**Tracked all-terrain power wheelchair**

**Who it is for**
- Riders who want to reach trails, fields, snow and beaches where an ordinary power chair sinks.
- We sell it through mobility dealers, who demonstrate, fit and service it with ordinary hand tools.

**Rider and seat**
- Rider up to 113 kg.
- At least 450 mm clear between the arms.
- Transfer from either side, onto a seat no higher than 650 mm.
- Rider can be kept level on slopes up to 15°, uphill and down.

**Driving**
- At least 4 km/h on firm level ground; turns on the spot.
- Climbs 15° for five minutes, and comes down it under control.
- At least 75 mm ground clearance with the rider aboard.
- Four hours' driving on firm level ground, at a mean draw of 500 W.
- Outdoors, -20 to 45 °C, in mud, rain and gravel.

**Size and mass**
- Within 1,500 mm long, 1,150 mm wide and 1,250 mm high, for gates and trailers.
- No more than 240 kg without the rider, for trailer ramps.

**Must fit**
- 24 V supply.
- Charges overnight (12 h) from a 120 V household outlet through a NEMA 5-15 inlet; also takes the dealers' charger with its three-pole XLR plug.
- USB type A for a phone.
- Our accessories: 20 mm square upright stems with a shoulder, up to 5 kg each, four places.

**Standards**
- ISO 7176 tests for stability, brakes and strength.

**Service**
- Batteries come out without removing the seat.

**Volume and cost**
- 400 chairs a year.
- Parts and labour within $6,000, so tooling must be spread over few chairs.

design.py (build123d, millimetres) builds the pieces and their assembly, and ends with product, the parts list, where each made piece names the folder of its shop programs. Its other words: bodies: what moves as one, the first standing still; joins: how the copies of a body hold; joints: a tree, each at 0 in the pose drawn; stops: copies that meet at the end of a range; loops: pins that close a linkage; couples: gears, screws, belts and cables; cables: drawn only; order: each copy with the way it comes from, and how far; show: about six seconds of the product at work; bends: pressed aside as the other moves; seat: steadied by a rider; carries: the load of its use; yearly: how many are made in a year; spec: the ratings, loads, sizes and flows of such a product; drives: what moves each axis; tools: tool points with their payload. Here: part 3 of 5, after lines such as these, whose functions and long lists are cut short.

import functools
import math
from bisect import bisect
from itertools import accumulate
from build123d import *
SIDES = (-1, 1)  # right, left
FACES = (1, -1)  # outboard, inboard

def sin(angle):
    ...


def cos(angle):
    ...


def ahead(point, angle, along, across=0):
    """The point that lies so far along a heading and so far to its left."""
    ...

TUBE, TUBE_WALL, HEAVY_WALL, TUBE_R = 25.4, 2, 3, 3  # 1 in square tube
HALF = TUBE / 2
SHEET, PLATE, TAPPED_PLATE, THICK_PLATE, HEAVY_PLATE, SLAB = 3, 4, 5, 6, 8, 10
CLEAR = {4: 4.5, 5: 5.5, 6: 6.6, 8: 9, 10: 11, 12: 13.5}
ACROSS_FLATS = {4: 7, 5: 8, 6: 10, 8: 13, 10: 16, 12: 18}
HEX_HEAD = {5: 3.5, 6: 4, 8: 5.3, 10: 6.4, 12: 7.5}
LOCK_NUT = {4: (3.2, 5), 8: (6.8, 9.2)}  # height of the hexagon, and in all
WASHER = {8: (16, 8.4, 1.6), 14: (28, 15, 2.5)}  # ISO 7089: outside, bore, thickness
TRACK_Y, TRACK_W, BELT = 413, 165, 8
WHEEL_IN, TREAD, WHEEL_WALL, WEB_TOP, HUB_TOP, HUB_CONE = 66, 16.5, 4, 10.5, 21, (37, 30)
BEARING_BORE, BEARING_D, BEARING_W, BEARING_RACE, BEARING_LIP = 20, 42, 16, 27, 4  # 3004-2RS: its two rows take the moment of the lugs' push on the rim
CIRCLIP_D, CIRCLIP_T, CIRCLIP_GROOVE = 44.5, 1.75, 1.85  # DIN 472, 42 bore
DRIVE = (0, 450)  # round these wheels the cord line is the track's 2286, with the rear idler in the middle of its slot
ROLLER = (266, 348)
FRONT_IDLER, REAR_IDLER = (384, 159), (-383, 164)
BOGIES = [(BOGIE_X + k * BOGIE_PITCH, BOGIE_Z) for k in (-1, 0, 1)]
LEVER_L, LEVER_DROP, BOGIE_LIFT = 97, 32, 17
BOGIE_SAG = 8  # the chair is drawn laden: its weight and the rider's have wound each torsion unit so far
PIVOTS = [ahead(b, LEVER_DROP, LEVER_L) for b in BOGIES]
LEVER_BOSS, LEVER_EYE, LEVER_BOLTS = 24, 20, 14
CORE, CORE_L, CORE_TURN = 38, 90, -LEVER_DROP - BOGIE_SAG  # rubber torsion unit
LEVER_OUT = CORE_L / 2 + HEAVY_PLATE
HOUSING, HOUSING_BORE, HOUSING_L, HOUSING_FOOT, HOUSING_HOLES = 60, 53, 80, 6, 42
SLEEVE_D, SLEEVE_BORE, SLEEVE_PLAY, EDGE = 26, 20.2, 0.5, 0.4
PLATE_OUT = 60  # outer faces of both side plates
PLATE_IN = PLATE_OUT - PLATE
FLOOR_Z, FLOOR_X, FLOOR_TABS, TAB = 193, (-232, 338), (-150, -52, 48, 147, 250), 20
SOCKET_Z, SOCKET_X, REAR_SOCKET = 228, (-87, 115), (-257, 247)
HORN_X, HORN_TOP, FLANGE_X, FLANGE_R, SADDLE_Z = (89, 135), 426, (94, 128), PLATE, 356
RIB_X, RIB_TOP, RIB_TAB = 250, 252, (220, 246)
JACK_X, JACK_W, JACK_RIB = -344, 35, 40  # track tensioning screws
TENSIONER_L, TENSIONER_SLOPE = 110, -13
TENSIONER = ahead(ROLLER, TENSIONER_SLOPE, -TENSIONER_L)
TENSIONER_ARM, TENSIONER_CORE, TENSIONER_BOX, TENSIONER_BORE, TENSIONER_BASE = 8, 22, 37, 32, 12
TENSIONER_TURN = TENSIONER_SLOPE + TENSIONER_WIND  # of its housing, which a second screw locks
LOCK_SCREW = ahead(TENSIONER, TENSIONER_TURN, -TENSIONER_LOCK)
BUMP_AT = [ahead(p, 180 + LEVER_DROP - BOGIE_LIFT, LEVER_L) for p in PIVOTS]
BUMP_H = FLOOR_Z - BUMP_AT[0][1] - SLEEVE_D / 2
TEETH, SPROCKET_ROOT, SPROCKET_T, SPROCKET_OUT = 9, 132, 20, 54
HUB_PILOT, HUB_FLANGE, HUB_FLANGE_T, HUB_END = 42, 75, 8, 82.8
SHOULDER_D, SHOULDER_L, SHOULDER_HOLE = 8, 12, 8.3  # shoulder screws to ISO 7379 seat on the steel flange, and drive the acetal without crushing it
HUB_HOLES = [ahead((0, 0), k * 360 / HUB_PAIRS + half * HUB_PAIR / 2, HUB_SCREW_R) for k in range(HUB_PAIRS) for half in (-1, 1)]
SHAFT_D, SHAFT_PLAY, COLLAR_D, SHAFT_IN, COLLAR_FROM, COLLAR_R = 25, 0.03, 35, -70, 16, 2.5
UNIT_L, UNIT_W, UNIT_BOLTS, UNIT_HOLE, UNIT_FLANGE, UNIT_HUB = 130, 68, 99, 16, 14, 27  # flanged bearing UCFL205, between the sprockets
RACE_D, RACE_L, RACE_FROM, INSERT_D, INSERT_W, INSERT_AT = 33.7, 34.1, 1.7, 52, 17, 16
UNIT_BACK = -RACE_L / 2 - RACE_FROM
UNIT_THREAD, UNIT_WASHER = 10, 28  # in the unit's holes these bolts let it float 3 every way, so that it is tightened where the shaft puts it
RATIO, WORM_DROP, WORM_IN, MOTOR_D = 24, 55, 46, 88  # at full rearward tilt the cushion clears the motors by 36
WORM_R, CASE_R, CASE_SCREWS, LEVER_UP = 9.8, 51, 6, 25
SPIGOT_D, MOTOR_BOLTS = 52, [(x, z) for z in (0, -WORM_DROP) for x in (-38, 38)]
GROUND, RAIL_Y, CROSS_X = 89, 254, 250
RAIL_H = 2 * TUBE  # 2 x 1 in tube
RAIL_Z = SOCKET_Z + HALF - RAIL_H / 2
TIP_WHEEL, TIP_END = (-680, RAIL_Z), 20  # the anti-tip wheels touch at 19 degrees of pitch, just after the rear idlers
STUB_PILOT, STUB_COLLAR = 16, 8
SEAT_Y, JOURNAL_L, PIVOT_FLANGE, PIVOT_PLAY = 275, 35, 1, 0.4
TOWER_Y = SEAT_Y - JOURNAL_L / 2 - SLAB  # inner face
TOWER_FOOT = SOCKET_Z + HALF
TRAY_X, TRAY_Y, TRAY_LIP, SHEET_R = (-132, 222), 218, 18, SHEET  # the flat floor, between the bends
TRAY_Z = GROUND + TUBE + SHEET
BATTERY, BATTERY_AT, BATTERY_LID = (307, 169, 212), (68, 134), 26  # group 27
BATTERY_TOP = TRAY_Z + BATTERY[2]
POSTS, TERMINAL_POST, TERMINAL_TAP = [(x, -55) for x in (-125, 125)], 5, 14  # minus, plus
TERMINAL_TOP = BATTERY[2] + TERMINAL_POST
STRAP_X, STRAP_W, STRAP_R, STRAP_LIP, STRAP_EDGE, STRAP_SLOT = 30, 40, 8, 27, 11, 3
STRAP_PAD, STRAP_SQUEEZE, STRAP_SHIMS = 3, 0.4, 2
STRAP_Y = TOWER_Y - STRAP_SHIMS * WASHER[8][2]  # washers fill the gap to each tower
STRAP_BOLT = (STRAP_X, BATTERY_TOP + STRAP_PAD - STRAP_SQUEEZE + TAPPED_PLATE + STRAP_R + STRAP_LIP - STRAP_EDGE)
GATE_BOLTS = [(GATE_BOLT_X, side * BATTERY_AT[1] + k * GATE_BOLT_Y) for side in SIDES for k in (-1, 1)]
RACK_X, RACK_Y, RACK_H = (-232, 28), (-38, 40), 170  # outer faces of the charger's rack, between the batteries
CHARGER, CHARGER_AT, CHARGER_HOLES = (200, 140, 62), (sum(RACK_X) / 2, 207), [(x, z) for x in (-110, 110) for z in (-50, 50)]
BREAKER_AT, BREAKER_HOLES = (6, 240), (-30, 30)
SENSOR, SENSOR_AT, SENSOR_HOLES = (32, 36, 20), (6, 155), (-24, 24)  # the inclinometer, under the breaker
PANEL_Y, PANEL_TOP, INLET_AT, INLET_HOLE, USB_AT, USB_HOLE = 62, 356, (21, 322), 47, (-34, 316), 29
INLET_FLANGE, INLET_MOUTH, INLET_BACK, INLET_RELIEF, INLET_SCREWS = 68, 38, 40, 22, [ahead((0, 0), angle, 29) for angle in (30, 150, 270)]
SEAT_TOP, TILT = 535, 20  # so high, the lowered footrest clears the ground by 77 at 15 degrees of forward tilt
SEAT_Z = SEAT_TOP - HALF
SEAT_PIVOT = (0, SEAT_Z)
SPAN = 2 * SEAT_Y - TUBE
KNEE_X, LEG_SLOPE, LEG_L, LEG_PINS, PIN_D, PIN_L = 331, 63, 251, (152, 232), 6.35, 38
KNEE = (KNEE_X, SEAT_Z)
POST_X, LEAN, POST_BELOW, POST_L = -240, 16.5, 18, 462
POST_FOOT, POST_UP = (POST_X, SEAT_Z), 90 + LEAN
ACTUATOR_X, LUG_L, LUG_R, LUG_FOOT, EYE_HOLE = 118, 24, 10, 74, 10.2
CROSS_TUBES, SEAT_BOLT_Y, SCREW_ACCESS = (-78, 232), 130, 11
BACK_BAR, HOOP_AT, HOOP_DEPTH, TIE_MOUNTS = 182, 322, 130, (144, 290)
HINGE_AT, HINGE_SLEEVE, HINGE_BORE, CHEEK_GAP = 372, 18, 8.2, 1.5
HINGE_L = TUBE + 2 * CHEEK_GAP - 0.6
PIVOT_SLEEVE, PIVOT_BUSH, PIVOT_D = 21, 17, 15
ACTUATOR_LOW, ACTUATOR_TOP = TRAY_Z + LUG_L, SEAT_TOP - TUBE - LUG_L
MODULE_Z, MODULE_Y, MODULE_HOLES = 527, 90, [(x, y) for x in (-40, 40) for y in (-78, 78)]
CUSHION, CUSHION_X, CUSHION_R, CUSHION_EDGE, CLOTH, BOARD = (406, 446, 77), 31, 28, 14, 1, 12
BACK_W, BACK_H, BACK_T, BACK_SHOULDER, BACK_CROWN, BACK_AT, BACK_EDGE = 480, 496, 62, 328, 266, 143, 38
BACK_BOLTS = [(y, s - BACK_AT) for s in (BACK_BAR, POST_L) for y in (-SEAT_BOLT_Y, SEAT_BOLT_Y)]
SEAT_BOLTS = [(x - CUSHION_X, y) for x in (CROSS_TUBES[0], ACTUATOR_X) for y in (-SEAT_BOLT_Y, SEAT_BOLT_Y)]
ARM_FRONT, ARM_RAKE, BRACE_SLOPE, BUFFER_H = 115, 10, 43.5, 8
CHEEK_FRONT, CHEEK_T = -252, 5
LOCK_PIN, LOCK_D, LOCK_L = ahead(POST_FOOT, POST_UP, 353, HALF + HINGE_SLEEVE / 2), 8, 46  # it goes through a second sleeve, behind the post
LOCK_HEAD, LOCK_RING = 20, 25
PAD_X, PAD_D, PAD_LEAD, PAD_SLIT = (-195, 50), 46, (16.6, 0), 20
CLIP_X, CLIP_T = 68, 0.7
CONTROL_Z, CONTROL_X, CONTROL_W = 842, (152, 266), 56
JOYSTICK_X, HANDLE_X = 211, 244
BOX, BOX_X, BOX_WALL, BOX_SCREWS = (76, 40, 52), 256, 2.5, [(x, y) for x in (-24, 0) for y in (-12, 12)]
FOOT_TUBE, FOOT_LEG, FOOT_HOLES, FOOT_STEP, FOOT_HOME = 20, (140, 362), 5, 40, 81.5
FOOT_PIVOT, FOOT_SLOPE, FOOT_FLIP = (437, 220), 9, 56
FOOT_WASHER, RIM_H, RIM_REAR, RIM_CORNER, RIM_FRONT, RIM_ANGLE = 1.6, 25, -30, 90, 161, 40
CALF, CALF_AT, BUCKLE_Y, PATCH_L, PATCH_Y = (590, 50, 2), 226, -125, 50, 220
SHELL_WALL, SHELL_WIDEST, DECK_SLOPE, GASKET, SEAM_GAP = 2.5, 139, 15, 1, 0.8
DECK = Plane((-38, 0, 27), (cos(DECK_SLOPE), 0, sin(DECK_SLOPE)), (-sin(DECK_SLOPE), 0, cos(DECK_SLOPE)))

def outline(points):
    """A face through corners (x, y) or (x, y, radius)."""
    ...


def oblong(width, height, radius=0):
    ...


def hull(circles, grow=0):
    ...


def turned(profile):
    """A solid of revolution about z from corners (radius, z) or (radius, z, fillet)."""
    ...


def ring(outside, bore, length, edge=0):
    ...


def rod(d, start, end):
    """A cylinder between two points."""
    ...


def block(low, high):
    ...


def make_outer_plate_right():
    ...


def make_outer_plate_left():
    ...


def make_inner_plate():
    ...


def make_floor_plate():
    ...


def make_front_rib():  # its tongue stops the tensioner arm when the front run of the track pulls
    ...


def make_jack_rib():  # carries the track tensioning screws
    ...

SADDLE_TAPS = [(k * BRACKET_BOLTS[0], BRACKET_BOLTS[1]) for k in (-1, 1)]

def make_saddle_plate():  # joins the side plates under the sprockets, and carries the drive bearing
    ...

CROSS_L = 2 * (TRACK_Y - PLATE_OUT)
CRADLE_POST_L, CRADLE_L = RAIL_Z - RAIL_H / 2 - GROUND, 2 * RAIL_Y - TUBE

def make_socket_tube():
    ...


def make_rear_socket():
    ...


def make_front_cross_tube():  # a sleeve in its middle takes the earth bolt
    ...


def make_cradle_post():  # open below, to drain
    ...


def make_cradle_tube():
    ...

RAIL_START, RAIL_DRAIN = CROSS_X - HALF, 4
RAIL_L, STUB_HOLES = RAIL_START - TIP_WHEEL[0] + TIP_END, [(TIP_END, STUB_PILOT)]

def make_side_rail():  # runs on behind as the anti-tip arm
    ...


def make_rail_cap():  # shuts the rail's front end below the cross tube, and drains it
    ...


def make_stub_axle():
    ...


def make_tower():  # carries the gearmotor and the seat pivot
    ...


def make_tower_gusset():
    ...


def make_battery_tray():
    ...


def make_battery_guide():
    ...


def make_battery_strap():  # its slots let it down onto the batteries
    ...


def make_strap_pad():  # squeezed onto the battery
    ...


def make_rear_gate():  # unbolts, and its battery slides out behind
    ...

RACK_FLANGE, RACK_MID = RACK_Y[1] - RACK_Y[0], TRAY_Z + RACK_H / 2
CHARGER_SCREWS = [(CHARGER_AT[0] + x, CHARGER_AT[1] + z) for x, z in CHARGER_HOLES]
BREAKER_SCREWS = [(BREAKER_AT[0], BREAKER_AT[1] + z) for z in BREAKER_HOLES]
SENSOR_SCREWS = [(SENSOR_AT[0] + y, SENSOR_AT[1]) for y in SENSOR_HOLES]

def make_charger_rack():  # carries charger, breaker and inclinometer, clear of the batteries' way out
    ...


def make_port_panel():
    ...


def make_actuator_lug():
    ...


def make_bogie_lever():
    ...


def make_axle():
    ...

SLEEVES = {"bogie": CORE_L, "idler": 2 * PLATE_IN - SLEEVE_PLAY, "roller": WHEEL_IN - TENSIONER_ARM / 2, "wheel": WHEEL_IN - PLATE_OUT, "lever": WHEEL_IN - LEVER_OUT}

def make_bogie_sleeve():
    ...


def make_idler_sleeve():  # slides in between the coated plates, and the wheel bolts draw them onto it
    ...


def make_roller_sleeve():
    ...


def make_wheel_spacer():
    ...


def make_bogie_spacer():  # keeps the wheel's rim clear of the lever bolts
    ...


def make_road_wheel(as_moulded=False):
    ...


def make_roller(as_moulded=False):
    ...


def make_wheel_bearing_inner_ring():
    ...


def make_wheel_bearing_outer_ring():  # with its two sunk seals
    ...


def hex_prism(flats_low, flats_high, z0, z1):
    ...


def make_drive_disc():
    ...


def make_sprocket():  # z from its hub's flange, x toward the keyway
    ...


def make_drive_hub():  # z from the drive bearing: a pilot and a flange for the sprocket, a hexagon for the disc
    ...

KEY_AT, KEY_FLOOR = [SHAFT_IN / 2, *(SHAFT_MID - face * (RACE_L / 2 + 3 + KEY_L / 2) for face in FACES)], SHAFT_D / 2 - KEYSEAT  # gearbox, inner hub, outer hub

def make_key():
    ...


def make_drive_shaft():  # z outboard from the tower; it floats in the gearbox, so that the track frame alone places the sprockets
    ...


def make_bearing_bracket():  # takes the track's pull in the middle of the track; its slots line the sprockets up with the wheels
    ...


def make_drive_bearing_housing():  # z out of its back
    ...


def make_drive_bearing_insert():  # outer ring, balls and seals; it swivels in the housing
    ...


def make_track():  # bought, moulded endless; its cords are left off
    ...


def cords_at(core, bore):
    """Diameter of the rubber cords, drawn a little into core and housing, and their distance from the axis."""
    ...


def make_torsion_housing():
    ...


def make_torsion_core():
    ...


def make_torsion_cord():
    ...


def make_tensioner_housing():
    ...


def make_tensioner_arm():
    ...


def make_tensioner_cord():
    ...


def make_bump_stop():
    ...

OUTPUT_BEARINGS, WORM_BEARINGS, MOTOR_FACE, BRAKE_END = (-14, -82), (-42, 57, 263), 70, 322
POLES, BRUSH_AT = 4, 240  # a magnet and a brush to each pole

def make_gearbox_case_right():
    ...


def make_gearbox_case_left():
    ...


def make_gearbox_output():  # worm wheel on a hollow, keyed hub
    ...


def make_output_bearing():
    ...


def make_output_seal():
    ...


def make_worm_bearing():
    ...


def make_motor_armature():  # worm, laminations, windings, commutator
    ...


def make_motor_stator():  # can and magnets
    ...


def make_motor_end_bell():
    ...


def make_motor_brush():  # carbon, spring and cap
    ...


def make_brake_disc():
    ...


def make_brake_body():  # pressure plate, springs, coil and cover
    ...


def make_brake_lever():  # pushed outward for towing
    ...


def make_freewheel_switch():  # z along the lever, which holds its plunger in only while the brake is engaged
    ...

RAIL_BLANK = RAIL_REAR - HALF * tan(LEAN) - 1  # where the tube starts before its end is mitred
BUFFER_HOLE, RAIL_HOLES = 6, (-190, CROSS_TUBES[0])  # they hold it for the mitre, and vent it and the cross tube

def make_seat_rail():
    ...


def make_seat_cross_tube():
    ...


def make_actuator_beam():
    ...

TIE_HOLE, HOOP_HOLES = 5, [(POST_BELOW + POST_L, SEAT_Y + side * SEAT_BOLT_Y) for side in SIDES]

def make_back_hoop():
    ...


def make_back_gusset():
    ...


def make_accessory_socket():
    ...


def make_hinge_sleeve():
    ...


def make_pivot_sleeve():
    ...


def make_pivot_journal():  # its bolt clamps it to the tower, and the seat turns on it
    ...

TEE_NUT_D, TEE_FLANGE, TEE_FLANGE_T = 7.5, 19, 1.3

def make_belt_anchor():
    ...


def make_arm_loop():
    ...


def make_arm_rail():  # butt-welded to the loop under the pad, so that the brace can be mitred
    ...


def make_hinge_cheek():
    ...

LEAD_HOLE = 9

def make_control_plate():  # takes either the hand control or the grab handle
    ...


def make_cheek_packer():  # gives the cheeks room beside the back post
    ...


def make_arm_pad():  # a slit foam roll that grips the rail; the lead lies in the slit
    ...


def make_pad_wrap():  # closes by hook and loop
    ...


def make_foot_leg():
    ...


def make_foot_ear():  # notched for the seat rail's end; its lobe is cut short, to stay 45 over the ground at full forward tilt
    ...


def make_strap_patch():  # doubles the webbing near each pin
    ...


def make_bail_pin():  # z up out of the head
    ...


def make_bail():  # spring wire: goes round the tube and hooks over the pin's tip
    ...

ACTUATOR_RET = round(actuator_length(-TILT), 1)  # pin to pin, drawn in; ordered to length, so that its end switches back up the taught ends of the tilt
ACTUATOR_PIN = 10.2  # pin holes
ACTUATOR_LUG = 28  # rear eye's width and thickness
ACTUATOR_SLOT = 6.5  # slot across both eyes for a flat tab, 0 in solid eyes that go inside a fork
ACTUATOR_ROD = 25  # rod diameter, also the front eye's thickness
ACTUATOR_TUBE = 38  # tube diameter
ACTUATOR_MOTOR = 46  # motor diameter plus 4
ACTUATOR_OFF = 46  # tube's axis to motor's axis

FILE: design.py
ACTUATOR_CAN = 92  # motor length above the gearbox
ACTUATOR_GEAR = 45  # gearbox height


def make_actuator_housing():
    low = ACTUATOR_LUG / 2 + 4  # gearbox's underside
    top = ACTUATOR_RET - ACTUATOR_ROD / 2 - ACTUATOR_PIN / 2 - 4
    with BuildPart() as housing:
        with BuildSketch(Plane.XY.offset(low)):
            with Locations((-ACTUATOR_OFF / 2, 0)):
                SlotCenterToCenter(ACTUATOR_OFF, ACTUATOR_MOTOR + 6)
        extrude(amount=ACTUATOR_GEAR)
        fillet(housing.edges().group_by(Axis.Z)[0] + housing.edges().group_by(Axis.Z)[-1], 2.5)
        with BuildSketch(Plane.XY.offset(low + ACTUATOR_GEAR * 0.6)):
            with Locations((-ACTUATOR_OFF / 2, 0)):
                SlotCenterToCenter(ACTUATOR_OFF, ACTUATOR_MOTOR + 7)
                SlotCenterToCenter(ACTUATOR_OFF, ACTUATOR_MOTOR + 5, mode=Mode.SUBTRACT)
        extrude(amount=0.6, mode=Mode.SUBTRACT)  # gearbox joint
        with Locations((0, 0, low / 2 + 1)):
            Box(ACTUATOR_LUG, ACTUATOR_LUG, low + 2)
        with Locations(Location((0, 0, 0), (90, 0, 0))):
            Cylinder(ACTUATOR_LUG / 2, ACTUATOR_LUG)
            Cylinder(ACTUATOR_PIN / 2, 2 * ACTUATOR_LUG, mode=Mode.SUBTRACT)
        if ACTUATOR_SLOT:
            with Locations((0, 0, -2)):
                Box(2 * ACTUATOR_LUG, ACTUATOR_SLOT, ACTUATOR_LUG, mode=Mode.SUBTRACT)
        with Locations((-ACTUATOR_OFF * 0.9, 0, low - 5)):
            Cylinder(5, 12)  # cable gland
            Cylinder(3, 30)  # cable, cut short
        with Locations((0, 0, (low + ACTUATOR_GEAR + top) / 2)):
            Cylinder(ACTUATOR_TUBE / 2, top - low - ACTUATOR_GEAR)
        with Locations((0, 0, top - 7)):
            Cylinder(ACTUATOR_TUBE / 2 + 1.5, 14)  # end cap with the wiper
        with Locations((0, 0, low + ACTUATOR_GEAR - 2)):
            Cylinder(ACTUATOR_ROD / 2 + 0.15, ACTUATOR_RET, align=(Align.CENTER, Align.CENTER, Align.MIN), mode=Mode.SUBTRACT)
    return housing.part


def make_actuator_motor():
    with BuildPart() as motor:
        with Locations((-ACTUATOR_OFF, 0, ACTUATOR_LUG / 2 + 4 + ACTUATOR_GEAR)):
            Cylinder(ACTUATOR_MOTOR / 2 - 2, ACTUATOR_CAN, align=(Align.CENTER, Align.CENTER, Align.MIN))
            fillet(motor.edges().group_by(Axis.Z)[-1], 3)
    return motor.part


def make_actuator_rod():
    with BuildPart() as rod:
        with Locations((0, 0, ACTUATOR_RET + ACTUATOR_ROD / 2)):
            Cylinder(ACTUATOR_ROD / 2, ACTUATOR_RET + ACTUATOR_ROD / 2 - ACTUATOR_LUG / 2 - 4 - ACTUATOR_GEAR, align=(Align.CENTER, Align.CENTER, Align.MAX))
        chamfer(rod.edges().group_by(Axis.Z)[-1], 2)
        with Locations(Location((0, 0, ACTUATOR_RET), (90, 0, 0))):
            Cylinder(ACTUATOR_PIN / 2, 2 * ACTUATOR_ROD, mode=Mode.SUBTRACT)
        if ACTUATOR_SLOT:
            with Locations((0, 0, ACTUATOR_RET + 2)):
                Box(2 * ACTUATOR_ROD, ACTUATOR_SLOT, ACTUATOR_ROD, mode=Mode.SUBTRACT)
    return rod.part


def make_battery():
    length, width, height = BATTERY
    with BuildPart() as battery:
        with BuildSketch():
            RectangleRounded(length - 2, width - 2, 6)
        extrude(amount=height - BATTERY_LID)
        with BuildSketch(Plane.XY.offset(height - BATTERY_LID)):
            RectangleRounded(length, width, 7)
        extrude(amount=BATTERY_LID)
        with BuildSketch(Plane.XY.offset(height)):
            with Locations((-100, 22), (100, 22)):
                RectangleRounded(80, 70, 8)
        extrude(amount=14, taper=10)  # vent covers
        with BuildSketch(Plane.XY.offset(height - BATTERY_LID + 6)):
            with Locations((-length / 2, 0), (length / 2, 0)):
                RectangleRounded(14, 70, 3)
        extrude(amount=BATTERY_LID - 12, mode=Mode.SUBTRACT)  # grips
        add([rod(18, (x, y, height), (x, y, TERMINAL_TOP)) for x, y in POSTS])
        add([rod(8, (x, y, TERMINAL_TOP - TERMINAL_TAP), (x, y, TERMINAL_TOP)) for x, y in POSTS], mode=Mode.SUBTRACT)
    return battery.part


CABLE_LUG, RING_LUG = (17, 2, 10, 30), (15, 1, 6.7, 27)  # for M8: ring, thickness, barrel, reach
TERMINAL_STACK, CAPTIVE_WASHER = CABLE_LUG[1] + RING_LUG[1], 2.5


def make_lug(eye, thickness, barrel, reach):  # the barrel lies along +x
    with BuildPart() as lug:
        with BuildSketch():
            add(hull([((0, 0), eye / 2), ((reach / 2 + 1, 0), barrel / 2)]))
        extrude(amount=thickness)
        add(rod(barrel, (reach / 2, 0, barrel / 2), (reach, 0, barrel / 2)))
        Hole(4.2)
    return lug.part


def make_terminal_cap():  # grips the bolt's head; the lugs leave along +x and +y
    low = TERMINAL_STACK + CAPTIVE_WASHER
    high, grip = low + HEX_HEAD[8], ACROSS_FLATS[8] - 0.3
    with BuildPart() as cap:
        add(turned([(14, -TERMINAL_POST), (16, -TERMINAL_POST), (16, high + 2, 2), (0, high + 2), (0, low), (14, low)]))
        add([hex_prism(grip, grip, low, high), block((10, -6.2, -TERMINAL_POST), (17, 6.2, 10.2)), block((-6.2, 10, -TERMINAL_POST), (6.2, 17, 10.2))], mode=Mode.SUBTRACT)
    return cap.part


MODULE, MODULE_BASE = (110, 136, 45), 7
MODULE_SOCKETS = {"battery": (-30, 0, 24, 50), "right motor": (-30, 45, 20, 34), "left motor": (-30, -45, 20, 34),
                  **{kind: (x, y, 12, 18) for kind, x, y in (("bus", 22, 48), ("inhibit", 22, -48), ("actuator", 41, 48), ("rocker", 41, -48), ("accessory", 41, 26), ("slope", 41, -26))}}


def make_module_base():  # heat sink; z down from the plate
    with BuildPart() as base:
        with BuildSketch():
            RectangleRounded(MODULE[0], 2 * MODULE_Y - 6, 8)
        extrude(amount=MODULE_BASE)
        with Locations(*MODULE_HOLES):
            Hole(CLEAR[5] / 2)
    return base.part


def make_module_board():  # three bridges, their capacitors and the main relay
    with BuildPart() as board:
        add(block((-48, -60, 4), (48, 60, 5.6)))
        add([block((x - 5, y - 7, 0), (x + 5, y + 7, 4)) for x in (-36, -12, 12, 36) for y in (-45, 45)])
        add([rod(18, (-2, y, 5), (-2, y, 29)) for y in (-42, -21, 21, 42)] + [block((14, -14, 5), (44, 14, 28))])
        add([block((x - a / 2 + 2, y - b / 2 + 2, 5), (x + a / 2 - 2, y + b / 2 - 2, MODULE[2] - MODULE_BASE - 3)) for x, y, a, b in MODULE_SOCKETS.values()])
    return board.part


def make_module_cover():
    high = MODULE[2] - MODULE_BASE
    with BuildPart() as cover:
        with BuildSketch():
            RectangleRounded(MODULE[0], MODULE[1], 8)
        extrude(amount=high)
        fillet(cover.edges().group_by(Axis.Z)[-1], 6)
        add(block((-52, -65, 0), (52, 65, high - 3)), mode=Mode.SUBTRACT)
        add([block((x - 1, side * MODULE[1] / 2 - 1, 0), (x + 1, side * MODULE[1] / 2 + 1, high - 8)) for x in range(-24, 25, 12) for side in SIDES])
        add([block((x - a / 2, y - b / 2, high - 3), (x + a / 2, y + b / 2, high)) for x, y, a, b in MODULE_SOCKETS.values()], mode=Mode.SUBTRACT)
    return cover.part


PLUG_H = 16


def plug(kind):
    a, b = (size + 0.08 for size in MODULE_SOCKETS[kind][2:])
    return block((-a / 2, -b / 2, 0), (a / 2, b / 2, PLUG_H))


def make_charger():  # z off its rack
    width, height, depth = CHARGER
    with BuildPart() as charger:
        with BuildSketch():
            RectangleRounded(width + 40, height, 8)
        extrude(amount=PLATE + 1)
        with BuildSketch():
            RectangleRounded(width, height, 8)
        extrude(amount=depth)
        add([block((x - 4, -height, depth - 10), (x + 4, height, depth)) for x in range(-78, 79, 13)], mode=Mode.SUBTRACT)  # fins
        with Locations(*CHARGER_HOLES):
            Hole(CLEAR[5] / 2)
    return charger.part


def make_breaker():
    with BuildPart() as breaker:
        with BuildSketch():
            RectangleRounded(48, 74, 6)
        extrude(amount=PLATE + 1)
        add([block((-22, -22, 0), (22, 22, 32)), rod(10, (0, 10, 32), (0, 10, 37))] + [rod(6, (x, -10, 32), (x, -10, 44)) for x in (-13, 13)])
        with Locations(*[(0, z) for z in BREAKER_HOLES]):
            Hole(CLEAR[5] / 2)
    return breaker.part

def make_inclinometer():  # z off its rack; its lead is potted into its upper side
    with BuildPart() as sensor:
        with BuildSketch():
            RectangleRounded(2 * SENSOR_HOLES[1] + 12, SENSOR[1], 6)
        extrude(amount=PLATE + 1)
        with BuildSketch():
            RectangleRounded(*SENSOR[:2], 3)
        extrude(amount=SENSOR[2])
        with Locations(*[(x, 0) for x in SENSOR_HOLES]):
            Hole(CLEAR[5] / 2)
    return sensor.part


def make_mains_inlet():  # NEMA 5-15; its body is moulded onto the cord, with a strain relief
    r, flange, mouth = INLET_HOLE / 2 - 0.2, INLET_FLANGE / 2, INLET_MOUTH / 2
    with BuildPart() as inlet:
        add(turned([(0, -INLET_BACK - INLET_RELIEF), (5.5, -INLET_BACK - INLET_RELIEF), (9, -INLET_BACK), (r, -INLET_BACK, 4), (r, 0), (flange, 0), (flange, PLATE, 1), (mouth, PLATE), (mouth, -14), (0, -14)]))
        add([block((x - 0.75, 0, -14), (x + 0.75, 6.4, 2)) for x in (-6.35, 6.35)] + [rod(4.8, (0, -8.7, -14), (0, -8.7, 3.5))])
        with Locations(*INLET_SCREWS):
            Hole(CLEAR[4] / 2)
    return inlet.part


def make_inlet_cap():  # its tether is left off
    r = INLET_MOUTH / 2 + 0.2
    return turned([(0, PLATE + 1), (r - 2.5, PLATE + 1), (r - 2.5, -3), (r - 0.8, -3), (r, -1), (r, PLATE), (r + 4, PLATE), (r + 4, PLATE + 4, 2), (0, PLATE + 4)])


def make_usb_outlet():  # two USB type A
    with BuildPart() as outlet:
        add(turned([(0, -38), (USB_HOLE / 2, -38), (USB_HOLE / 2, 0), (18, 0), (18, 6, 2), (0, 6)]))
        add([block((-6.25, y - 2.55, -3), (6.25, y + 2.55, 6)) for y in (-5, 5)], mode=Mode.SUBTRACT)
    return outlet.part


def make_tie_mount():
    with BuildPart() as mount:
        r = TIE_HOLE / 2
        add([block((-7, -5, 0), (7, 5, 7)), turned([(0, 0), (r, 0), (r, -TUBE_WALL), (r + 0.4, -TUBE_WALL), (r - 0.8, -7), (0, -7)])])
        add([block((-3, -6, 3), (3, 6, 5.5)), block((-1.2, -6, -7), (1.2, 6, 2))], mode=Mode.SUBTRACT)
    return mount.part


def make_lead_mount():  # its ribbed stem grips in the control plate
    r = TIE_HOLE / 2 + 0.04
    with BuildPart() as mount:
        add([block((-5, -9, 0), (5, 9, 8)), turned([(0, 0), (r, 0), (r, 1.5 - THICK_PLATE), (r - 0.7, 0.5 - THICK_PLATE), (0, 0.5 - THICK_PLATE)])])
        add(block((-3, -10, 3), (3, 10, 5.5)), mode=Mode.SUBTRACT)
    return mount.part


# ---------------------------------------------------------------- standard parts

def shank(d, length):
    return turned([(0, -length), (d / 2 - 0.6, -length), (d / 2, 0.6 - length), (d / 2, 0), (0, 0)])


def hexagon(d, z0, z1):
    flats = ACROSS_FLATS[d]
    with BuildPart() as head:
        with BuildSketch(Plane.XY.offset(z0)):
            RegularPolygon(flats / 2, 6, major_radius=False)
        extrude(amount=z1 - z0)
        add(turned([(0, z0), (flats, z0), (flats * 0.6, z1 - flats / 14), (flats / 2 - 0.1, z1), (0, z1)]), mode=Mode.INTERSECT)
    return head.part


def make_hex_bolt(d, length):
    with BuildPart() as bolt:
        add([hexagon(d, 0, HEX_HEAD[d]), shank(d, length)])
    return bolt.part


def make_washer_bolt(d, length, washer):  # the length counts from under its captive washer
    with BuildPart() as bolt:
        add([ring(washer, 0, CAPTIVE_WASHER), hexagon(d, CAPTIVE_WASHER, CAPTIVE_WASHER + HEX_HEAD[d]), shank(d, length)])
    return bolt.part


def make_cap_screw(d, length, head, height):
    with BuildPart() as screw:
        add([turned([(0, 0), (head / 2, 0), (head / 2, height, height / 6), (0, height)]), shank(d, length)])
        add(hex_prism(0.8 * d, 0.8 * d, height / 2, height), mode=Mode.SUBTRACT)
    return screw.part


def make_shoulder_screw():  # z from the end of its shoulder
    top = SHOULDER_L + 5.5
    with BuildPart() as screw:
        add([turned([(0, 0), (SHOULDER_D / 2, 0), (SHOULDER_D / 2, SHOULDER_L), (6.5, SHOULDER_L), (6.5, top - 0.5), (6, top), (0, top)]), shank(6, 11)])
        add(hex_prism(4, 4, top - 3.3, top), mode=Mode.SUBTRACT)
    return screw.part


def make_tapping_screw(d, length):
    with BuildPart() as screw:
        add(turned([(0, -length), (0.3, -length), (d / 2, 0.8 * d - length), (d / 2, 0), (0.95 * d, 0), (0.95 * d, 0.83 * d, 0.4 * d), (0, 0.83 * d)]))
        add([block((-a, -b, 0.45 * d), (a, b, d)) for a, b in ((0.45 * d, 0.1 * d), (0.1 * d, 0.45 * d))], mode=Mode.SUBTRACT)
    return screw.part


def make_lock_nut(d):
    low, high = LOCK_NUT[d]
    with BuildPart() as nut:
        add([hexagon(d, 0, low), turned([(0, low), (ACROSS_FLATS[d] * 0.47, low), (ACROSS_FLATS[d] * 0.4, high), (0, high)])])
        Hole(d / 2)
    return nut.part


def make_thin_nut():
    with BuildPart() as nut:
        add(hexagon(10, 0, 5))
        Hole(5)
    return nut.part


def make_tee_nut():
    return turned([(3, -9), (TEE_NUT_D / 2, -9), (TEE_NUT_D / 2, 0), (TEE_FLANGE / 2, 0), (TEE_FLANGE / 2, TEE_FLANGE_T), (3, TEE_FLANGE_T)])


def make_circlip():
    with BuildPart() as clip:
        add(ring(CIRCLIP_D, 37, CIRCLIP_T))
        add(block((0, -4, 0), (CIRCLIP_D, 4, CIRCLIP_T)), mode=Mode.SUBTRACT)
    return clip.part


def make_tube_plug(wall=TUBE_WALL, width=TUBE, size=TUBE):
    with BuildPart() as cap:
        with BuildSketch():
            RectangleRounded(size, width, TUBE_R)
        extrude(amount=3.5)
        chamfer(cap.edges().group_by(Axis.Z)[-1], 1)
        with BuildSketch():
            add(oblong(size - 2 * wall, width - 2 * wall, TUBE_R - wall))
            Rectangle(size - 2 * wall - 4, width - 2 * wall - 4, mode=Mode.SUBTRACT)
        extrude(amount=-11)
    return cap.part


def make_pivot_bush():
    bore, seat, flange = PIVOT_D / 2 + 0.02, PIVOT_BUSH / 2, PIVOT_D / 2 + 4
    return turned([(bore, -11), (seat, -11), (seat, 0), (flange, 0), (flange, PIVOT_FLANGE), (bore, PIVOT_FLANGE)])


CLEVIS_PLAY = 0.3


def make_clevis_pin(eye):
    grip = eye + CLEVIS_PLAY
    return turned([(0, 4), (8, 4, 1), (8, 0), (5, 0), (5, -grip), (4, -grip), (4, -grip - 1.05), (5, -grip - 1.05), (5, -eye - 4), (4, -eye - 5), (0, -eye - 5)])


def make_e_clip():
    with BuildPart() as clip:
        add(ring(16, 8, 1))
        add(block((0, -3.3, 0), (10, 3.3, 1)), mode=Mode.SUBTRACT)
    return clip.part


def make_lock_pin():  # the sprung ball that keeps it in is left off
    with BuildPart() as pin:
        add(turned([(0, LOCK_HEAD), (3, LOCK_HEAD, 0.8), (3, 2), (6, 2), (6, 0), (LOCK_D / 2, 0), (LOCK_D / 2, 1 - LOCK_L), (LOCK_D / 2 - 1, -LOCK_L), (0, -LOCK_L)]))
        with Locations(Location((0, 0, LOCK_HEAD - 3.5 + LOCK_RING / 2), (90, 0, 0))):
            Torus(LOCK_RING / 2 - 0.75, 0.75)
    return pin.part


def make_arm_buffer():
    return turned([(0, -5), (BUFFER_HOLE / 2 + 0.15, -5), (BUFFER_HOLE / 2 + 0.15, 0), (9.5, 0), (8.5, BUFFER_H, 1.5), (0, BUFFER_H)])


def make_lead_clip():  # z along the arm
    x, foot = PAD_LEAD[0], -HALF - CLIP_T
    with BuildPart() as clip:
        with BuildSketch():
            add(outline([(-6, foot), (x + CLIP_T, foot, 2), (x + CLIP_T, 0), (x, 0), (x, -HALF, 2 - CLIP_T), (-6, -HALF)]))
            with Locations(PAD_LEAD):
                Circle(3 + CLIP_T)
                Circle(3, mode=Mode.SUBTRACT)
        extrude(amount=5, both=True)
        add(rod(CLEAR[4], (0, 0, 0), (0, -TUBE, 0)), mode=Mode.SUBTRACT)
    return clip.part


def make_blanking_plug():
    r = SCREW_ACCESS / 2 + 0.15
    return turned([(0, -4), (r - 0.6, -4), (r, -TUBE_WALL), (r, 0), (7.5, 0), (7.5, 1.2, 0.8), (0, 1.2)])


def make_grommet():
    r = LEAD_HOLE / 2 + 0.15
    return turned([(3, -1.5), (6.5, -1.5, 0.5), (6.5, 0), (r, 0), (r, THICK_PLATE), (3, THICK_PLATE)])


def make_cord_grip():  # squeezes the lead where it enters the hand control; z outward
    r, wall = LEAD_HOLE / 2 + 0.15, SHELL_WALL
    return turned([(3, -wall - 2), (r, -wall - 2), (6, -wall), (r, -wall), (r, 0), (6, 0), (6, 1.5), (4, 5), (3, 5)])


def make_lanyard_tab():
    with BuildPart() as tab:
        with BuildSketch():
            with Locations((-7, 0)):
                RectangleRounded(28, 13, 2)
        extrude(amount=1)
        Hole(2.2)
    return tab.part


# ---------------------------------------------------------------- where the copies stand

def across(x, y, z, way, turn=0):
    """z of the piece along y * way; turn: counter-clockwise as seen from the right."""
    return Pos(x, y, z) * Rot(0, -turn, 0) * Rot(-90 * way, 0, 0)


def standing(x, y, z, way):
    """The same, with the piece's y upward."""
    return across(x, y, z, way, 90 + 90 * way)


def upright(y, thickness, at=(0, 0), turn=0):
    """A plate drawn in (x, z), with its middle at y."""
    return across(at[0], y + thickness / 2, at[1], -1, turn)


def on_track(side, at, w, face=1, turn=0):
    """On the outboard or inboard face of a track unit, w from its middle, looking away from it."""
    return across(at[0], side * (TRACK_Y + face * w), at[1], side * face, turn)


def facing(origin, x_dir, z_dir):
    return Plane(origin, x_dir, z_dir).location


def xyz(at, y):
    return (at[0], y, at[1])


def way(angle):
    return (cos(angle), 0, sin(angle))


def on_post(s, forward, y):
    return xyz(ahead(POST_FOOT, POST_UP, s, -forward), y)


def on_leg(s, forward, y):
    return xyz(ahead(KNEE, -LEG_SLOPE, s, forward), y)


X, Y, Z = (1, 0, 0), (0, 1, 0), (0, 0, 1)
REARWARD, RIGHTWARD, DOWN = (-1, 0, 0), (0, -1, 0), (0, 0, -1)
FLIP = Rot(180, 0, 0)
STATIONS = {"rear idler": REAR_IDLER, "rear bogie": BOGIES[0], "middle bogie": BOGIES[1], "front bogie": BOGIES[2], "front idler": FRONT_IDLER}
AXLES = [(side, name, at) for side in SIDES for name, at in STATIONS.items()] + [(side, "tension roller", ROLLER) for side in SIDES]
TIP_Y = RAIL_Y - HALF - STUB_COLLAR
HUBS = [on_track(side, at, WHEEL_IN, face) for side, _, at in AXLES for face in FACES] + [across(*xyz(TIP_WHEEL, side * TIP_Y), -side) for side in SIDES]
ROAD_WHEELS = 2 * len(SIDES) * len(STATIONS)
IDLER_HUBS, BOGIE_HUBS = ([hub for hub in range(ROAD_WHEELS) if kind in AXLES[hub // 2][1]] for kind in ("idler", "bogie"))
UNITS = [(side, at) for side in SIDES for at in PIVOTS]
GEARBOXES = [across(*xyz(DRIVE, side * TOWER_Y), side) for side in SIDES]
MOTOR_Y, MOTOR_Z = TOWER_Y - WORM_IN, DRIVE[1] - WORM_DROP
MOTORS = [facing((DRIVE[0], side * MOTOR_Y, MOTOR_Z), Y, REARWARD) for side in SIDES]
SPROCKETS = [across(*xyz(DRIVE, side * (TRACK_Y + face * SPROCKET_OUT)), -side * face) for side in SIDES for face in FACES]
DRIVE_BEARINGS = [on_track(side, DRIVE, UNIT_BACK, 1, 90) for side in SIDES]
SADDLES = [Location((DRIVE[0], side * TRACK_Y, SADDLE_Z), (0, 0, 90 - 90 * side)) for side in SIDES]
TENSIONERS = [on_track(side, TENSIONER, -PLATE_IN, 1, TENSIONER_TURN) for side in SIDES]
BATTERIES = [Location((BATTERY_AT[0], side * BATTERY_AT[1], TRAY_Z), (0, 0, 90 - 90 * side)) for side in SIDES]
TERMINALS = [battery * Pos(x, y, TERMINAL_TOP) for battery in BATTERIES for x, y in POSTS]  # right front, right rear, left rear, left front
LUG_TURNS = ((-90, 0), (0, -90), (-90, -180), (-90, -180))  # of the traction lead, and of the charging lead on top of it
CABLE_LUGS = [place * Rot(0, 0, turn) for place, (turn, _) in zip(TERMINALS, LUG_TURNS)]
RING_LUGS = [place * Location((0, 0, CABLE_LUG[1]), (0, 0, turn)) for place, (_, turn) in zip(TERMINALS, LUG_TURNS)]
CAPS = [place * Rot(0, 0, min(turns)) for place, turns in zip(TERMINALS, LUG_TURNS)]
CHARGER_FACE = RACK_Y[0] + TAPPED_PLATE
MODULE_AT = Pos(0, 0, MODULE_Z) * FLIP
SOCKETS = {kind: MODULE_AT * Pos(x, y, MODULE[2] - 3) for kind, (x, y, _, _) in MODULE_SOCKETS.items()}
SIGNALS = list(MODULE_SOCKETS)[3:]
CUSHION_AT = Pos(CUSHION_X, 0, SEAT_TOP)
BACK = facing(on_post(BACK_AT, HALF, 0), Y, way(LEAN))
TEE_NUTS = [CUSHION_AT * Pos(x, y) for x, y in SEAT_BOLTS] + [BACK * Pos(x, y) for x, y in BACK_BOLTS]
CHEEK_OUT = HALF + CHEEK_GAP + CHEEK_T
FOOT = Pos(*xyz(FOOT_PIVOT, 0)) * Rot(0, -FOOT_SLOPE, 0)
CALF_PLACE = facing(on_leg(CALF_AT, HALF, 0), way(-LEG_SLOPE), way(90 - LEG_SLOPE))
BAIL_TURN = 42
BAIL_PINS = [(side, s, HALF + lift) for side in SIDES for s, lift in zip(LEG_PINS, (0, CALF[2]))]
BAILS = [facing(on_leg(s, n, side * SEAT_Y), way(180 - LEG_SLOPE), way(90 - LEG_SLOPE)) * Rot(0, 0, -side * BAIL_TURN) for side, s, n in BAIL_PINS]
CONTROL = Pos(JOYSTICK_X, -SEAT_Y, CONTROL_Z)
CONTROL_DECK = CONTROL * DECK.location
ROCKER_BOX = Pos(BOX_X, SEAT_Y, CONTROL_Z)
PLUGS = ([on_track(side, at, PLATE_OUT) for side in SIDES for at in (REAR_SOCKET, *[(x, SOCKET_Z) for x in SOCKET_X])]
         + [facing(on_post(-POST_BELOW, 0, side * SEAT_Y), Y, way(POST_UP + 180)) for side in SIDES])
EARTH = facing((CROSS_X - HINGE_L / 2, 0, SOCKET_Z), Z, REARWARD)
PORTS = [facing((CROSS_X + SHEET / 2, *at), Y, X) for at in (INLET_AT, USB_AT)]

if __name__ == "__main__":
    inner_plate, floor_plate, front_rib, jack_rib = make_inner_plate(), make_floor_plate(), make_front_rib(), make_jack_rib()
    socket_tube, rear_socket, cradle_post, cradle_tube = make_socket_tube(), make_rear_socket(), make_cradle_post(), make_cradle_tube()
    side_rail, rail_cap, stub_axle, tower, tower_gusset, actuator_lug = make_side_rail(), make_rail_cap(), make_stub_axle(), make_tower(), make_tower_gusset(), make_actuator_lug()
    torsion_housing, torsion_core, torsion_cord, bogie_lever, bump_stop = make_torsion_housing(), make_torsion_core(), make_torsion_cord(), make_bogie_lever(), make_bump_stop()
    tensioner_housing, tensioner_arm, tensioner_cord = make_tensioner_housing(), make_tensioner_arm(), make_tensioner_cord()
    axle, bogie_sleeve, idler_sleeve, roller_sleeve, wheel_spacer = make_axle(), make_bogie_sleeve(), make_idler_sleeve(), make_roller_sleeve(), make_wheel_spacer()
    road_wheel, roller, circlip, wheel_bolt, track = make_road_wheel(), make_roller(), make_circlip(), make_washer_bolt(10, 20, 30), make_track()
    inner_ring, outer_ring = make_wheel_bearing_inner_ring(), make_wheel_bearing_outer_ring()
    gearbox_output, output_bearing, output_seal, worm_bearing, key = make_gearbox_output(), make_output_bearing(), make_output_seal(), make_worm_bearing(), make_key()
    armature, stator, end_bell, brush = make_motor_armature(), make_motor_stator(), make_motor_end_bell(), make_motor_brush()
    brake_disc, brake_body, brake_lever, freewheel_switch = make_brake_disc(), make_brake_body(), make_brake_lever(), make_freewheel_switch()
    drive_hub, sprocket, drive_shaft, drive_disc, bearing_bracket, saddle_plate = make_drive_hub(), make_sprocket(), make_drive_shaft(), make_drive_disc(), make_bearing_bracket(), make_saddle_plate()
    bearing_housing, bearing_insert, bearing_race, bogie_spacer = make_drive_bearing_housing(), make_drive_bearing_insert(), ring(RACE_D, SHAFT_D, RACE_L, 0.5), make_bogie_spacer()
    bearing_bolt, bracket_bolt, shoulder_screw, m6x12, m4x8 = make_washer_bolt(UNIT_THREAD, 22.5, UNIT_WASHER), make_washer_bolt(10, 17.5, 24), make_shoulder_screw(), make_hex_bolt(6, 12), make_cap_screw(4, 8, 7.6, 2.2)
    rear_gate, belt_anchor, strap_washer, thrust_washer = make_rear_gate(), make_belt_anchor(), ring(*WASHER[8]), ring(*WASHER[14])
    battery, battery_lug, ring_lug, e_clip = make_battery(), make_lug(*CABLE_LUG), make_lug(*RING_LUG), make_e_clip()
    battery_guide, terminal_bolt, terminal_cap, rail_plug = make_battery_guide(), make_washer_bolt(8, 13.5, 15), make_terminal_cap(), make_tube_plug(HEAVY_WALL, RAIL_H)
    seat_rail, seat_cross_tube, back_gusset, accessory_socket = make_seat_rail(), make_seat_cross_tube(), make_back_gusset(), make_accessory_socket()
    hinge_sleeve, pivot_sleeve, pivot_bush, pivot_journal, pivot_bolt = make_hinge_sleeve(), make_pivot_sleeve(), make_pivot_bush(), make_pivot_journal(), make_washer_bolt(10, JOURNAL_L + SLAB, 30)
    arm_loop, arm_rail, hinge_cheek, control_plate, arm_pad = make_arm_loop(), make_arm_rail(), make_hinge_cheek(), make_control_plate(), make_arm_pad()
    cheek_packer, pad_wrap, bail, control_screw, m4x20, nut4 = make_cheek_packer(), make_pad_wrap(), make_bail(), make_tapping_screw(3.9, 16), make_cap_screw(4, 20, 7, 4), make_lock_nut(4)
    arm_buffer, lock_pin, lanyard_tab, tie_mount, tee_nut, tube_plug = make_arm_buffer(), make_lock_pin(), make_lanyard_tab(), make_tie_mount(), make_tee_nut(), make_tube_plug()
    foot_leg, foot_ear, bail_pin, foot_washer = make_foot_leg(), make_foot_ear(), make_bail_pin(), ring(16, 8.4, FOOT_WASHER)
    leg_plug, strap_patch, lead_mount = make_tube_plug(TUBE_WALL, FOOT_TUBE, FOOT_TUBE), make_strap_patch(), make_lead_mount()
    blanking_plug, strap_pad, lead_clip, m6x16 = make_blanking_plug(), make_strap_pad(), make_lead_clip(), make_cap_screw(6, 16, 10, 6)
    m8x16, m8x20, m8x25, m8x40, m8x50, m10x16, m10x70 = (make_hex_bolt(*size) for size in ((8, 16), (8, 20), (8, 25), (8, 40), (8, 50), (10, 16), (10, 70)))
    m3x8, m5x10, m5x12, nut8, drive_bolt, thin_nut = make_cap_screw(3, 8, 5.7, 1.65), make_cap_screw(5, 10, 8.5, 5), make_cap_screw(5, 12, 8.5, 5), make_lock_nut(8), make_washer_bolt(10, 20, 35), make_thin_nut()
    short_tapping, long_tapping, tab_screw, motor_plug, signal_plug = make_tapping_screw(2.9, 9.5), make_tapping_screw(2.9, 13), make_tapping_screw(3.9, 9.5), plug("right motor"), plug("bus")

    assembly = Compound(children=[
        across(0, -CROSS_L / 2, SOCKET_Z, 1) * Pos(CROSS_X, 0) * make_front_cross_tube(),  # Front cross tube-1
        *[facing((RAIL_START - RAIL_L, side * RAIL_Y, RAIL_Z), Y, X) * side_rail for side in SIDES],  # Side rail
        *[facing((RAIL_START, side * RAIL_Y, RAIL_Z - HALF), Y, X) * rail_cap for side in SIDES],  # Rail cap
        *[Pos(x, side * RAIL_Y, GROUND) * cradle_post for side in SIDES for x in SOCKET_X],  # Cradle post
        *[across(x, -CRADLE_L / 2, GROUND + HALF, 1) * cradle_tube for x in SOCKET_X],  # Cradle tube
        *[across(x, side * (RAIL_Y + HALF), SOCKET_Z, side) * socket_tube for side in SIDES for x in SOCKET_X],  # Socket tube
        *[on_track(side, REAR_SOCKET, -PLATE_OUT) * rear_socket for side in SIDES],  # Rear socket
        *[upright(side * (TRACK_Y - PLATE_IN - PLATE / 2), PLATE) * inner_plate for side in SIDES],  # Inner plate
        upright(-TRACK_Y - PLATE_IN - PLATE / 2, PLATE) * make_outer_plate_right(),  # Outer plate right-1
        upright(TRACK_Y + PLATE_IN + PLATE / 2, PLATE) * make_outer_plate_left(),  # Outer plate left-1
        *[Pos(0, side * TRACK_Y, FLOOR_Z) * floor_plate for side in SIDES],  # Floor plate
        *[facing((RIB_X - PLATE / 2, side * TRACK_Y, 0), Y, X) * front_rib for side in SIDES],  # Front rib
        *[facing((JACK_X, side * TRACK_Y, REAR_IDLER[1]), Y, X) * jack_rib for side in SIDES],  # Jack rib
        *[place * Pos(0, 0, -HEAVY_PLATE) * saddle_plate for place in SADDLES],  # Saddle plate
        *[upright(side * (TOWER_Y + SLAB / 2), SLAB) * tower for side in SIDES],  # Tower
        *[facing((SOCKET_X[0] - side * PLATE / 2, side * (TOWER_Y + SLAB), TOWER_FOOT), (0, side, 0), (side, 0, 0)) * tower_gusset for side in SIDES],  # Tower gusset
        *[across(*xyz(TIP_WHEEL, side * (RAIL_Y - HALF)), -side) * stub_axle for side in SIDES],  # Stub axle
        Pos(0, 0, TRAY_Z - SHEET) * make_battery_tray(),  # Battery tray-1
        *[upright(side * (BATTERY_AT[1] - (BATTERY[1] + PLATE) / 2), PLATE, (0, TRAY_Z)) * battery_guide for side in SIDES],  # Battery guide
        facing((RACK_X[0] + TAPPED_PLATE / 2, RACK_Y[1], RACK_MID), RIGHTWARD, Z) * make_charger_rack(),  # Charger rack-1
        facing((CROSS_X - SHEET / 2, 0, 0), Y, X) * make_port_panel(),  # Port panel-1
        *[upright(0, THICK_PLATE, (ACTUATOR_X, z), turn) * actuator_lug for z, turn in ((ACTUATOR_LOW, 0), (ACTUATOR_TOP, 180))],  # Actuator lug
        *[place * tube_plug for place in PLUGS],  # Tube plug
        *[facing((RAIL_START - RAIL_L, side * RAIL_Y, RAIL_Z), Y, REARWARD) * rail_plug for side in SIDES],  # Rail plug
        # suspension
        *[upright(side * TRACK_Y, 0, at) * torsion_housing for side, at in UNITS],  # Torsion housing
        *[upright(side * TRACK_Y, 0, at, -BOGIE_SAG) * torsion_core for side, at in UNITS],  # Torsion core
        *[upright(side * TRACK_Y, HOUSING_L, ahead(at, 45 + 90 * k, cords_at(CORE, HOUSING_BORE)[1])) * torsion_cord for side, at in UNITS for k in range(4)],  # Torsion cord
        *[Pos(at[0] + k * HOUSING_HOLES, side * TRACK_Y, FLOOR_Z - HOUSING_FOOT) * FLIP * m8x16 for side, at in UNITS for k in (-1, 1)],  # Housing bolt with thread lock
        *[upright(side * (TRACK_Y + face * (CORE_L + HEAVY_PLATE) / 2), HEAVY_PLATE, at, LEVER_DROP) * bogie_lever for side, at in UNITS for face in FACES],  # Bogie lever
        *[on_track(side, ahead(at, 90 * k - BOGIE_SAG, LEVER_BOLTS), LEVER_OUT, face, 30 - BOGIE_SAG) * m8x20 for side, at in UNITS for face in FACES for k in range(4)],  # Lever bolt with thread lock
        *[Pos(x, side * TRACK_Y, FLOOR_Z - BUMP_H) * bump_stop for side in SIDES for x, _ in BUMP_AT],  # Bump stop
        *[place * tensioner_housing for place in TENSIONERS],  # Tensioner housing
        *[on_track(side, TENSIONER, 0, 1, TENSIONER_SLOPE) * tensioner_arm for side in SIDES],  # Tensioner arm
        *[place * Pos(*ahead((0, 0), 45 + 90 * k, cords_at(TENSIONER_CORE, TENSIONER_BORE)[1]), TENSIONER_BASE) * tensioner_cord for place in TENSIONERS for k in range(4)],  # Tensioner cord
        *[on_track(side, TENSIONER, PLATE_OUT, -1) * m10x16 for side in SIDES],  # Tensioner bolt with thread lock
        *[on_track(side, LOCK_SCREW, PLATE_OUT, -1) * m6x12 for side in SIDES],  # Tensioner screw with thread lock
        *[facing((REAR_IDLER[0] + SLEEVE_D / 2 + 70, side * TRACK_Y + w, REAR_IDLER[1]), Y, X) * m10x70 for side in SIDES for w in (-JACK_W, JACK_W)],  # Jack screw
        *[facing((JACK_X + SLAB, side * TRACK_Y + w, REAR_IDLER[1]), Y, X) * thin_nut for side in SIDES for w in (-JACK_W, JACK_W)],  # Jack lock nut
        # axles and wheels
        *[on_track(side, at, 0) * axle for side, _, at in AXLES],  # Axle
        *[on_track(side, at, -CORE_L / 2) * bogie_sleeve for side in SIDES for at in BOGIES],  # Bogie sleeve
        *[on_track(side, at, -SLEEVES["idler"] / 2) * idler_sleeve for side in SIDES for at in (REAR_IDLER, FRONT_IDLER)],  # Idler sleeve
        *[on_track(side, ROLLER, TENSIONER_ARM / 2, face) * roller_sleeve for side in SIDES for face in FACES],  # Roller sleeve
        *[HUBS[hub] * Pos(0, 0, PLATE_OUT - WHEEL_IN) * wheel_spacer for hub in IDLER_HUBS],  # Wheel spacer
        *[HUBS[hub] * Pos(0, 0, LEVER_OUT - WHEEL_IN) * bogie_spacer for hub in BOGIE_HUBS],  # Bogie spacer
        *[hub * road_wheel for hub in HUBS[:ROAD_WHEELS]],  # Road wheel
        *[hub * roller for hub in HUBS[ROAD_WHEELS:]],  # Roller
        *[hub * inner_ring for hub in HUBS],  # Wheel bearing inner ring
        *[hub * outer_ring for hub in HUBS],  # Wheel bearing outer ring
        *[hub * Pos(0, 0, BEARING_W) * circlip for hub in HUBS],  # Circlip
        *[hub * Pos(0, 0, BEARING_W) * wheel_bolt for hub in HUBS],  # Wheel bolt with thread lock
        *[upright(side * TRACK_Y, 0) * track for side in SIDES],  # Rubber track
        # drives
        GEARBOXES[0] * make_gearbox_case_right(),  # Gearbox case right-1
        GEARBOXES[1] * make_gearbox_case_left(),  # Gearbox case left-1
        *[place * gearbox_output for place in GEARBOXES],  # Gearbox output

        *[place * Pos(0, 0, z) * output_bearing for place in GEARBOXES for z in OUTPUT_BEARINGS],  # Output bearing
        *[place * output_seal for place in GEARBOXES],  # Output seal
        *[place * Pos(0, 0, z) * worm_bearing for place in MOTORS for z in WORM_BEARINGS],  # Worm bearing
        *[place * armature for place in MOTORS],  # Motor armature
        *[place * stator for place in MOTORS],  # Motor stator
        *[place * end_bell for place in MOTORS],  # Motor end bell
        *[place * pole * Location((0, 0, BRUSH_AT), (0, 90, 0)) * brush for place in MOTORS for pole in PolarLocations(0, POLES)],  # Motor brush
        *[place * brake_disc for place in MOTORS],  # Brake disc
        *[place * brake_body for place in MOTORS],  # Brake body
        *[place * Pos(0, -LEVER_UP, BRAKE_END) * brake_lever for place in MOTORS],  # Brake release lever
        *[place * Location((0, -LEVER_UP, BRAKE_END), (0, 0, 90 + 90 * side)) * freewheel_switch for side, place in zip(SIDES, MOTORS)],  # Freewheel switch
        *[across(DRIVE[0] + x, side * (TOWER_Y + SLAB), DRIVE[1] + z, side) * m8x25 for side in SIDES for x, z in MOTOR_BOLTS],  # Gearbox bolt with thread lock
        *[place * drive_shaft for place in GEARBOXES],  # Drive shaft
        *[place * Pos(KEY_FLOOR, 0, z) * key for place in GEARBOXES for z in KEY_AT],  # Drive key
        *[on_track(side, DRIVE, RACE_L / 2, face) * drive_hub for side in SIDES for face in FACES],  # Drive hub
        *[place * sprocket for place in SPROCKETS],  # Sprocket
        *[place * Pos(x, y) * shoulder_screw for place in SPROCKETS for x, y in HUB_HOLES],  # Sprocket screw with thread lock
        *[standing(DRIVE[0], side * (TRACK_Y + UNIT_BACK - HEAVY_PLATE), SADDLE_Z, side) * bearing_bracket for side in SIDES],  # Bearing bracket
        *[place * Pos(x, y, HEAVY_PLATE) * bracket_bolt for place in SADDLES for x, y in SADDLE_TAPS],  # Bracket bolt with thread lock
        *[place * bearing_housing for place in DRIVE_BEARINGS],  # Drive bearing housing
        *[place * Pos(0, 0, INSERT_AT) * bearing_insert for place in DRIVE_BEARINGS],  # Drive bearing insert
        *[place * Pos(0, 0, RACE_FROM) * bearing_race for place in DRIVE_BEARINGS],  # Drive bearing inner ring
        *[place * Pos(k * UNIT_BOLTS / 2, 0, UNIT_FLANGE) * bearing_bolt for place in DRIVE_BEARINGS for k in (-1, 1)],  # Bearing bolt with thread lock
        *[on_track(side, DRIVE, WHEEL_IN, face) * drive_disc for side in SIDES for face in FACES],  # Drive disc
        *[on_track(side, DRIVE, HUB_END) * drive_bolt for side in SIDES],  # Drive bolt with thread lock
        # supply
        *[place * battery for place in BATTERIES],  # Battery
        *[place * battery_lug for place in CABLE_LUGS],  # Battery lug
        *[place * ring_lug for place in RING_LUGS],  # Charging lug
        *[place * Pos(0, 0, TERMINAL_STACK) * terminal_bolt for place in CAPS],  # Terminal bolt
        *[place * terminal_cap for place in CAPS],  # Terminal cap
        facing((STRAP_X, TAPPED_PLATE / 2 - STRAP_Y, STRAP_BOLT[1] + STRAP_EDGE), DOWN, X) * make_battery_strap(),  # Battery strap-1
        *[Pos(STRAP_X, side * BATTERY_AT[1], BATTERY_TOP - STRAP_SQUEEZE) * strap_pad for side in SIDES],  # Strap pad
        *[across(*xyz(STRAP_BOLT, side * (STRAP_Y + k * WASHER[8][2])), side) * strap_washer for side in SIDES for k in range(STRAP_SHIMS)],  # Strap washer
        *[across(*xyz(STRAP_BOLT, side * (STRAP_Y - TAPPED_PLATE)), -side) * m8x20 for side in SIDES],  # Strap bolt with thread lock
        *[across(TRAY_X[0], side * BATTERY_AT[1], TRAY_Z + TAPPED_PLATE / 2, -1) * rear_gate for side in SIDES],  # Rear gate
        *[Pos(x, y, TRAY_Z + TAPPED_PLATE) * m8x20 for x, y in GATE_BOLTS],  # Gate bolt
        *[Pos(x, y, TRAY_Z - SHEET) * FLIP * nut8 for x, y in GATE_BOLTS],  # Gate nut
        across(*xyz(CHARGER_AT, CHARGER_FACE), 1) * make_charger(),  # Charger-1
        *[across(*xyz(at, CHARGER_FACE + PLATE + 1), 1) * m5x10 for at in CHARGER_SCREWS],  # Charger screw with thread lock
        facing((RACK_X[0], *BREAKER_AT), RIGHTWARD, REARWARD) * make_breaker(),  # Main breaker-1
        *[facing((RACK_X[0] - PLATE - 1, *at), Y, REARWARD) * m5x10 for at in BREAKER_SCREWS],  # Breaker screw with thread lock
        facing((RACK_X[0], *SENSOR_AT), RIGHTWARD, REARWARD) * make_inclinometer(),  # Inclinometer-1
        *[facing((RACK_X[0] - PLATE - 1, *at), Y, REARWARD) * m5x10 for at in SENSOR_SCREWS],  # Sensor screw with thread lock
        PORTS[0] * make_mains_inlet(),  # Mains inlet-1
        PORTS[0] * make_inlet_cap(),  # Inlet cap-1
        *[PORTS[0] * Pos(x, y, PLATE) * m4x8 for x, y in INLET_SCREWS],  # Inlet screw with thread lock
        PORTS[1] * make_usb_outlet(),  # USB outlet-1
        PORTS[1] * Pos(0, 0, -SHEET - 8) * ring(USB_HOLE + 8, USB_HOLE, 8),  # Outlet nut-1
        facing((CROSS_X - HINGE_L / 2, 0, SOCKET_Z), Y, X) * hinge_sleeve,  # Earth sleeve-1
        facing((CROSS_X + HINGE_L / 2, 0, SOCKET_Z), Y, X) * m8x40,  # Earth bolt-1
        EARTH * ring_lug,  # Earth lug-1
        EARTH * Pos(0, 0, RING_LUG[1]) * nut8,  # Earth nut-1
        # tilt
        Pos(ACTUATOR_X, 0, ACTUATOR_LOW) * make_actuator_housing(),  # Actuator housing-1
        Pos(ACTUATOR_X, 0, ACTUATOR_LOW) * make_actuator_motor(),  # Actuator motor-1
        Pos(ACTUATOR_X, 0, ACTUATOR_TOP - ACTUATOR_RET) * make_actuator_rod(),  # Actuator rod-1
        across(ACTUATOR_X, -ACTUATOR_LUG / 2, ACTUATOR_LOW, -1) * make_clevis_pin(ACTUATOR_LUG),  # Lower clevis pin-1
        across(ACTUATOR_X, -ACTUATOR_ROD / 2, ACTUATOR_TOP, -1) * make_clevis_pin(ACTUATOR_ROD),  # Upper clevis pin-1
        *[across(ACTUATOR_X, eye / 2 + CLEVIS_PLAY, z, 1) * e_clip for eye, z in ((ACTUATOR_LUG, ACTUATOR_LOW), (ACTUATOR_ROD, ACTUATOR_TOP))],  # Clevis clip
        *[upright(side * SEAT_Y, JOURNAL_L, SEAT_PIVOT) * pivot_journal for side in SIDES],  # Pivot journal
        *[across(*xyz(SEAT_PIVOT, face * JOURNAL_L / 2 - SEAT_Y), -face) * thrust_washer for face in FACES],  # Thrust washer
        *[across(*xyz(SEAT_PIVOT, side * (SEAT_Y + JOURNAL_L / 2)), side) * pivot_bolt for side in SIDES],  # Pivot bolt with thread lock
        # seat
        *[across(RAIL_BLANK, side * SEAT_Y, SEAT_Z, -1) * seat_rail for side in SIDES],  # Seat rail
        *[place * seat_cross_tube for place in [across(x, -SPAN / 2, SEAT_Z, 1, 90) for x in CROSS_TUBES] + [across(*on_post(BACK_BAR, 0, -SPAN / 2), 1, LEAN)]],  # Seat cross tube
        across(ACTUATOR_X, -SPAN / 2, SEAT_Z, 1, 90) * make_actuator_beam(),  # Actuator beam-1
        facing(on_post(-POST_BELOW, 0, -SEAT_Y), way(POST_UP), way(LEAN + 180)) * make_back_hoop(),  # Back hoop-1
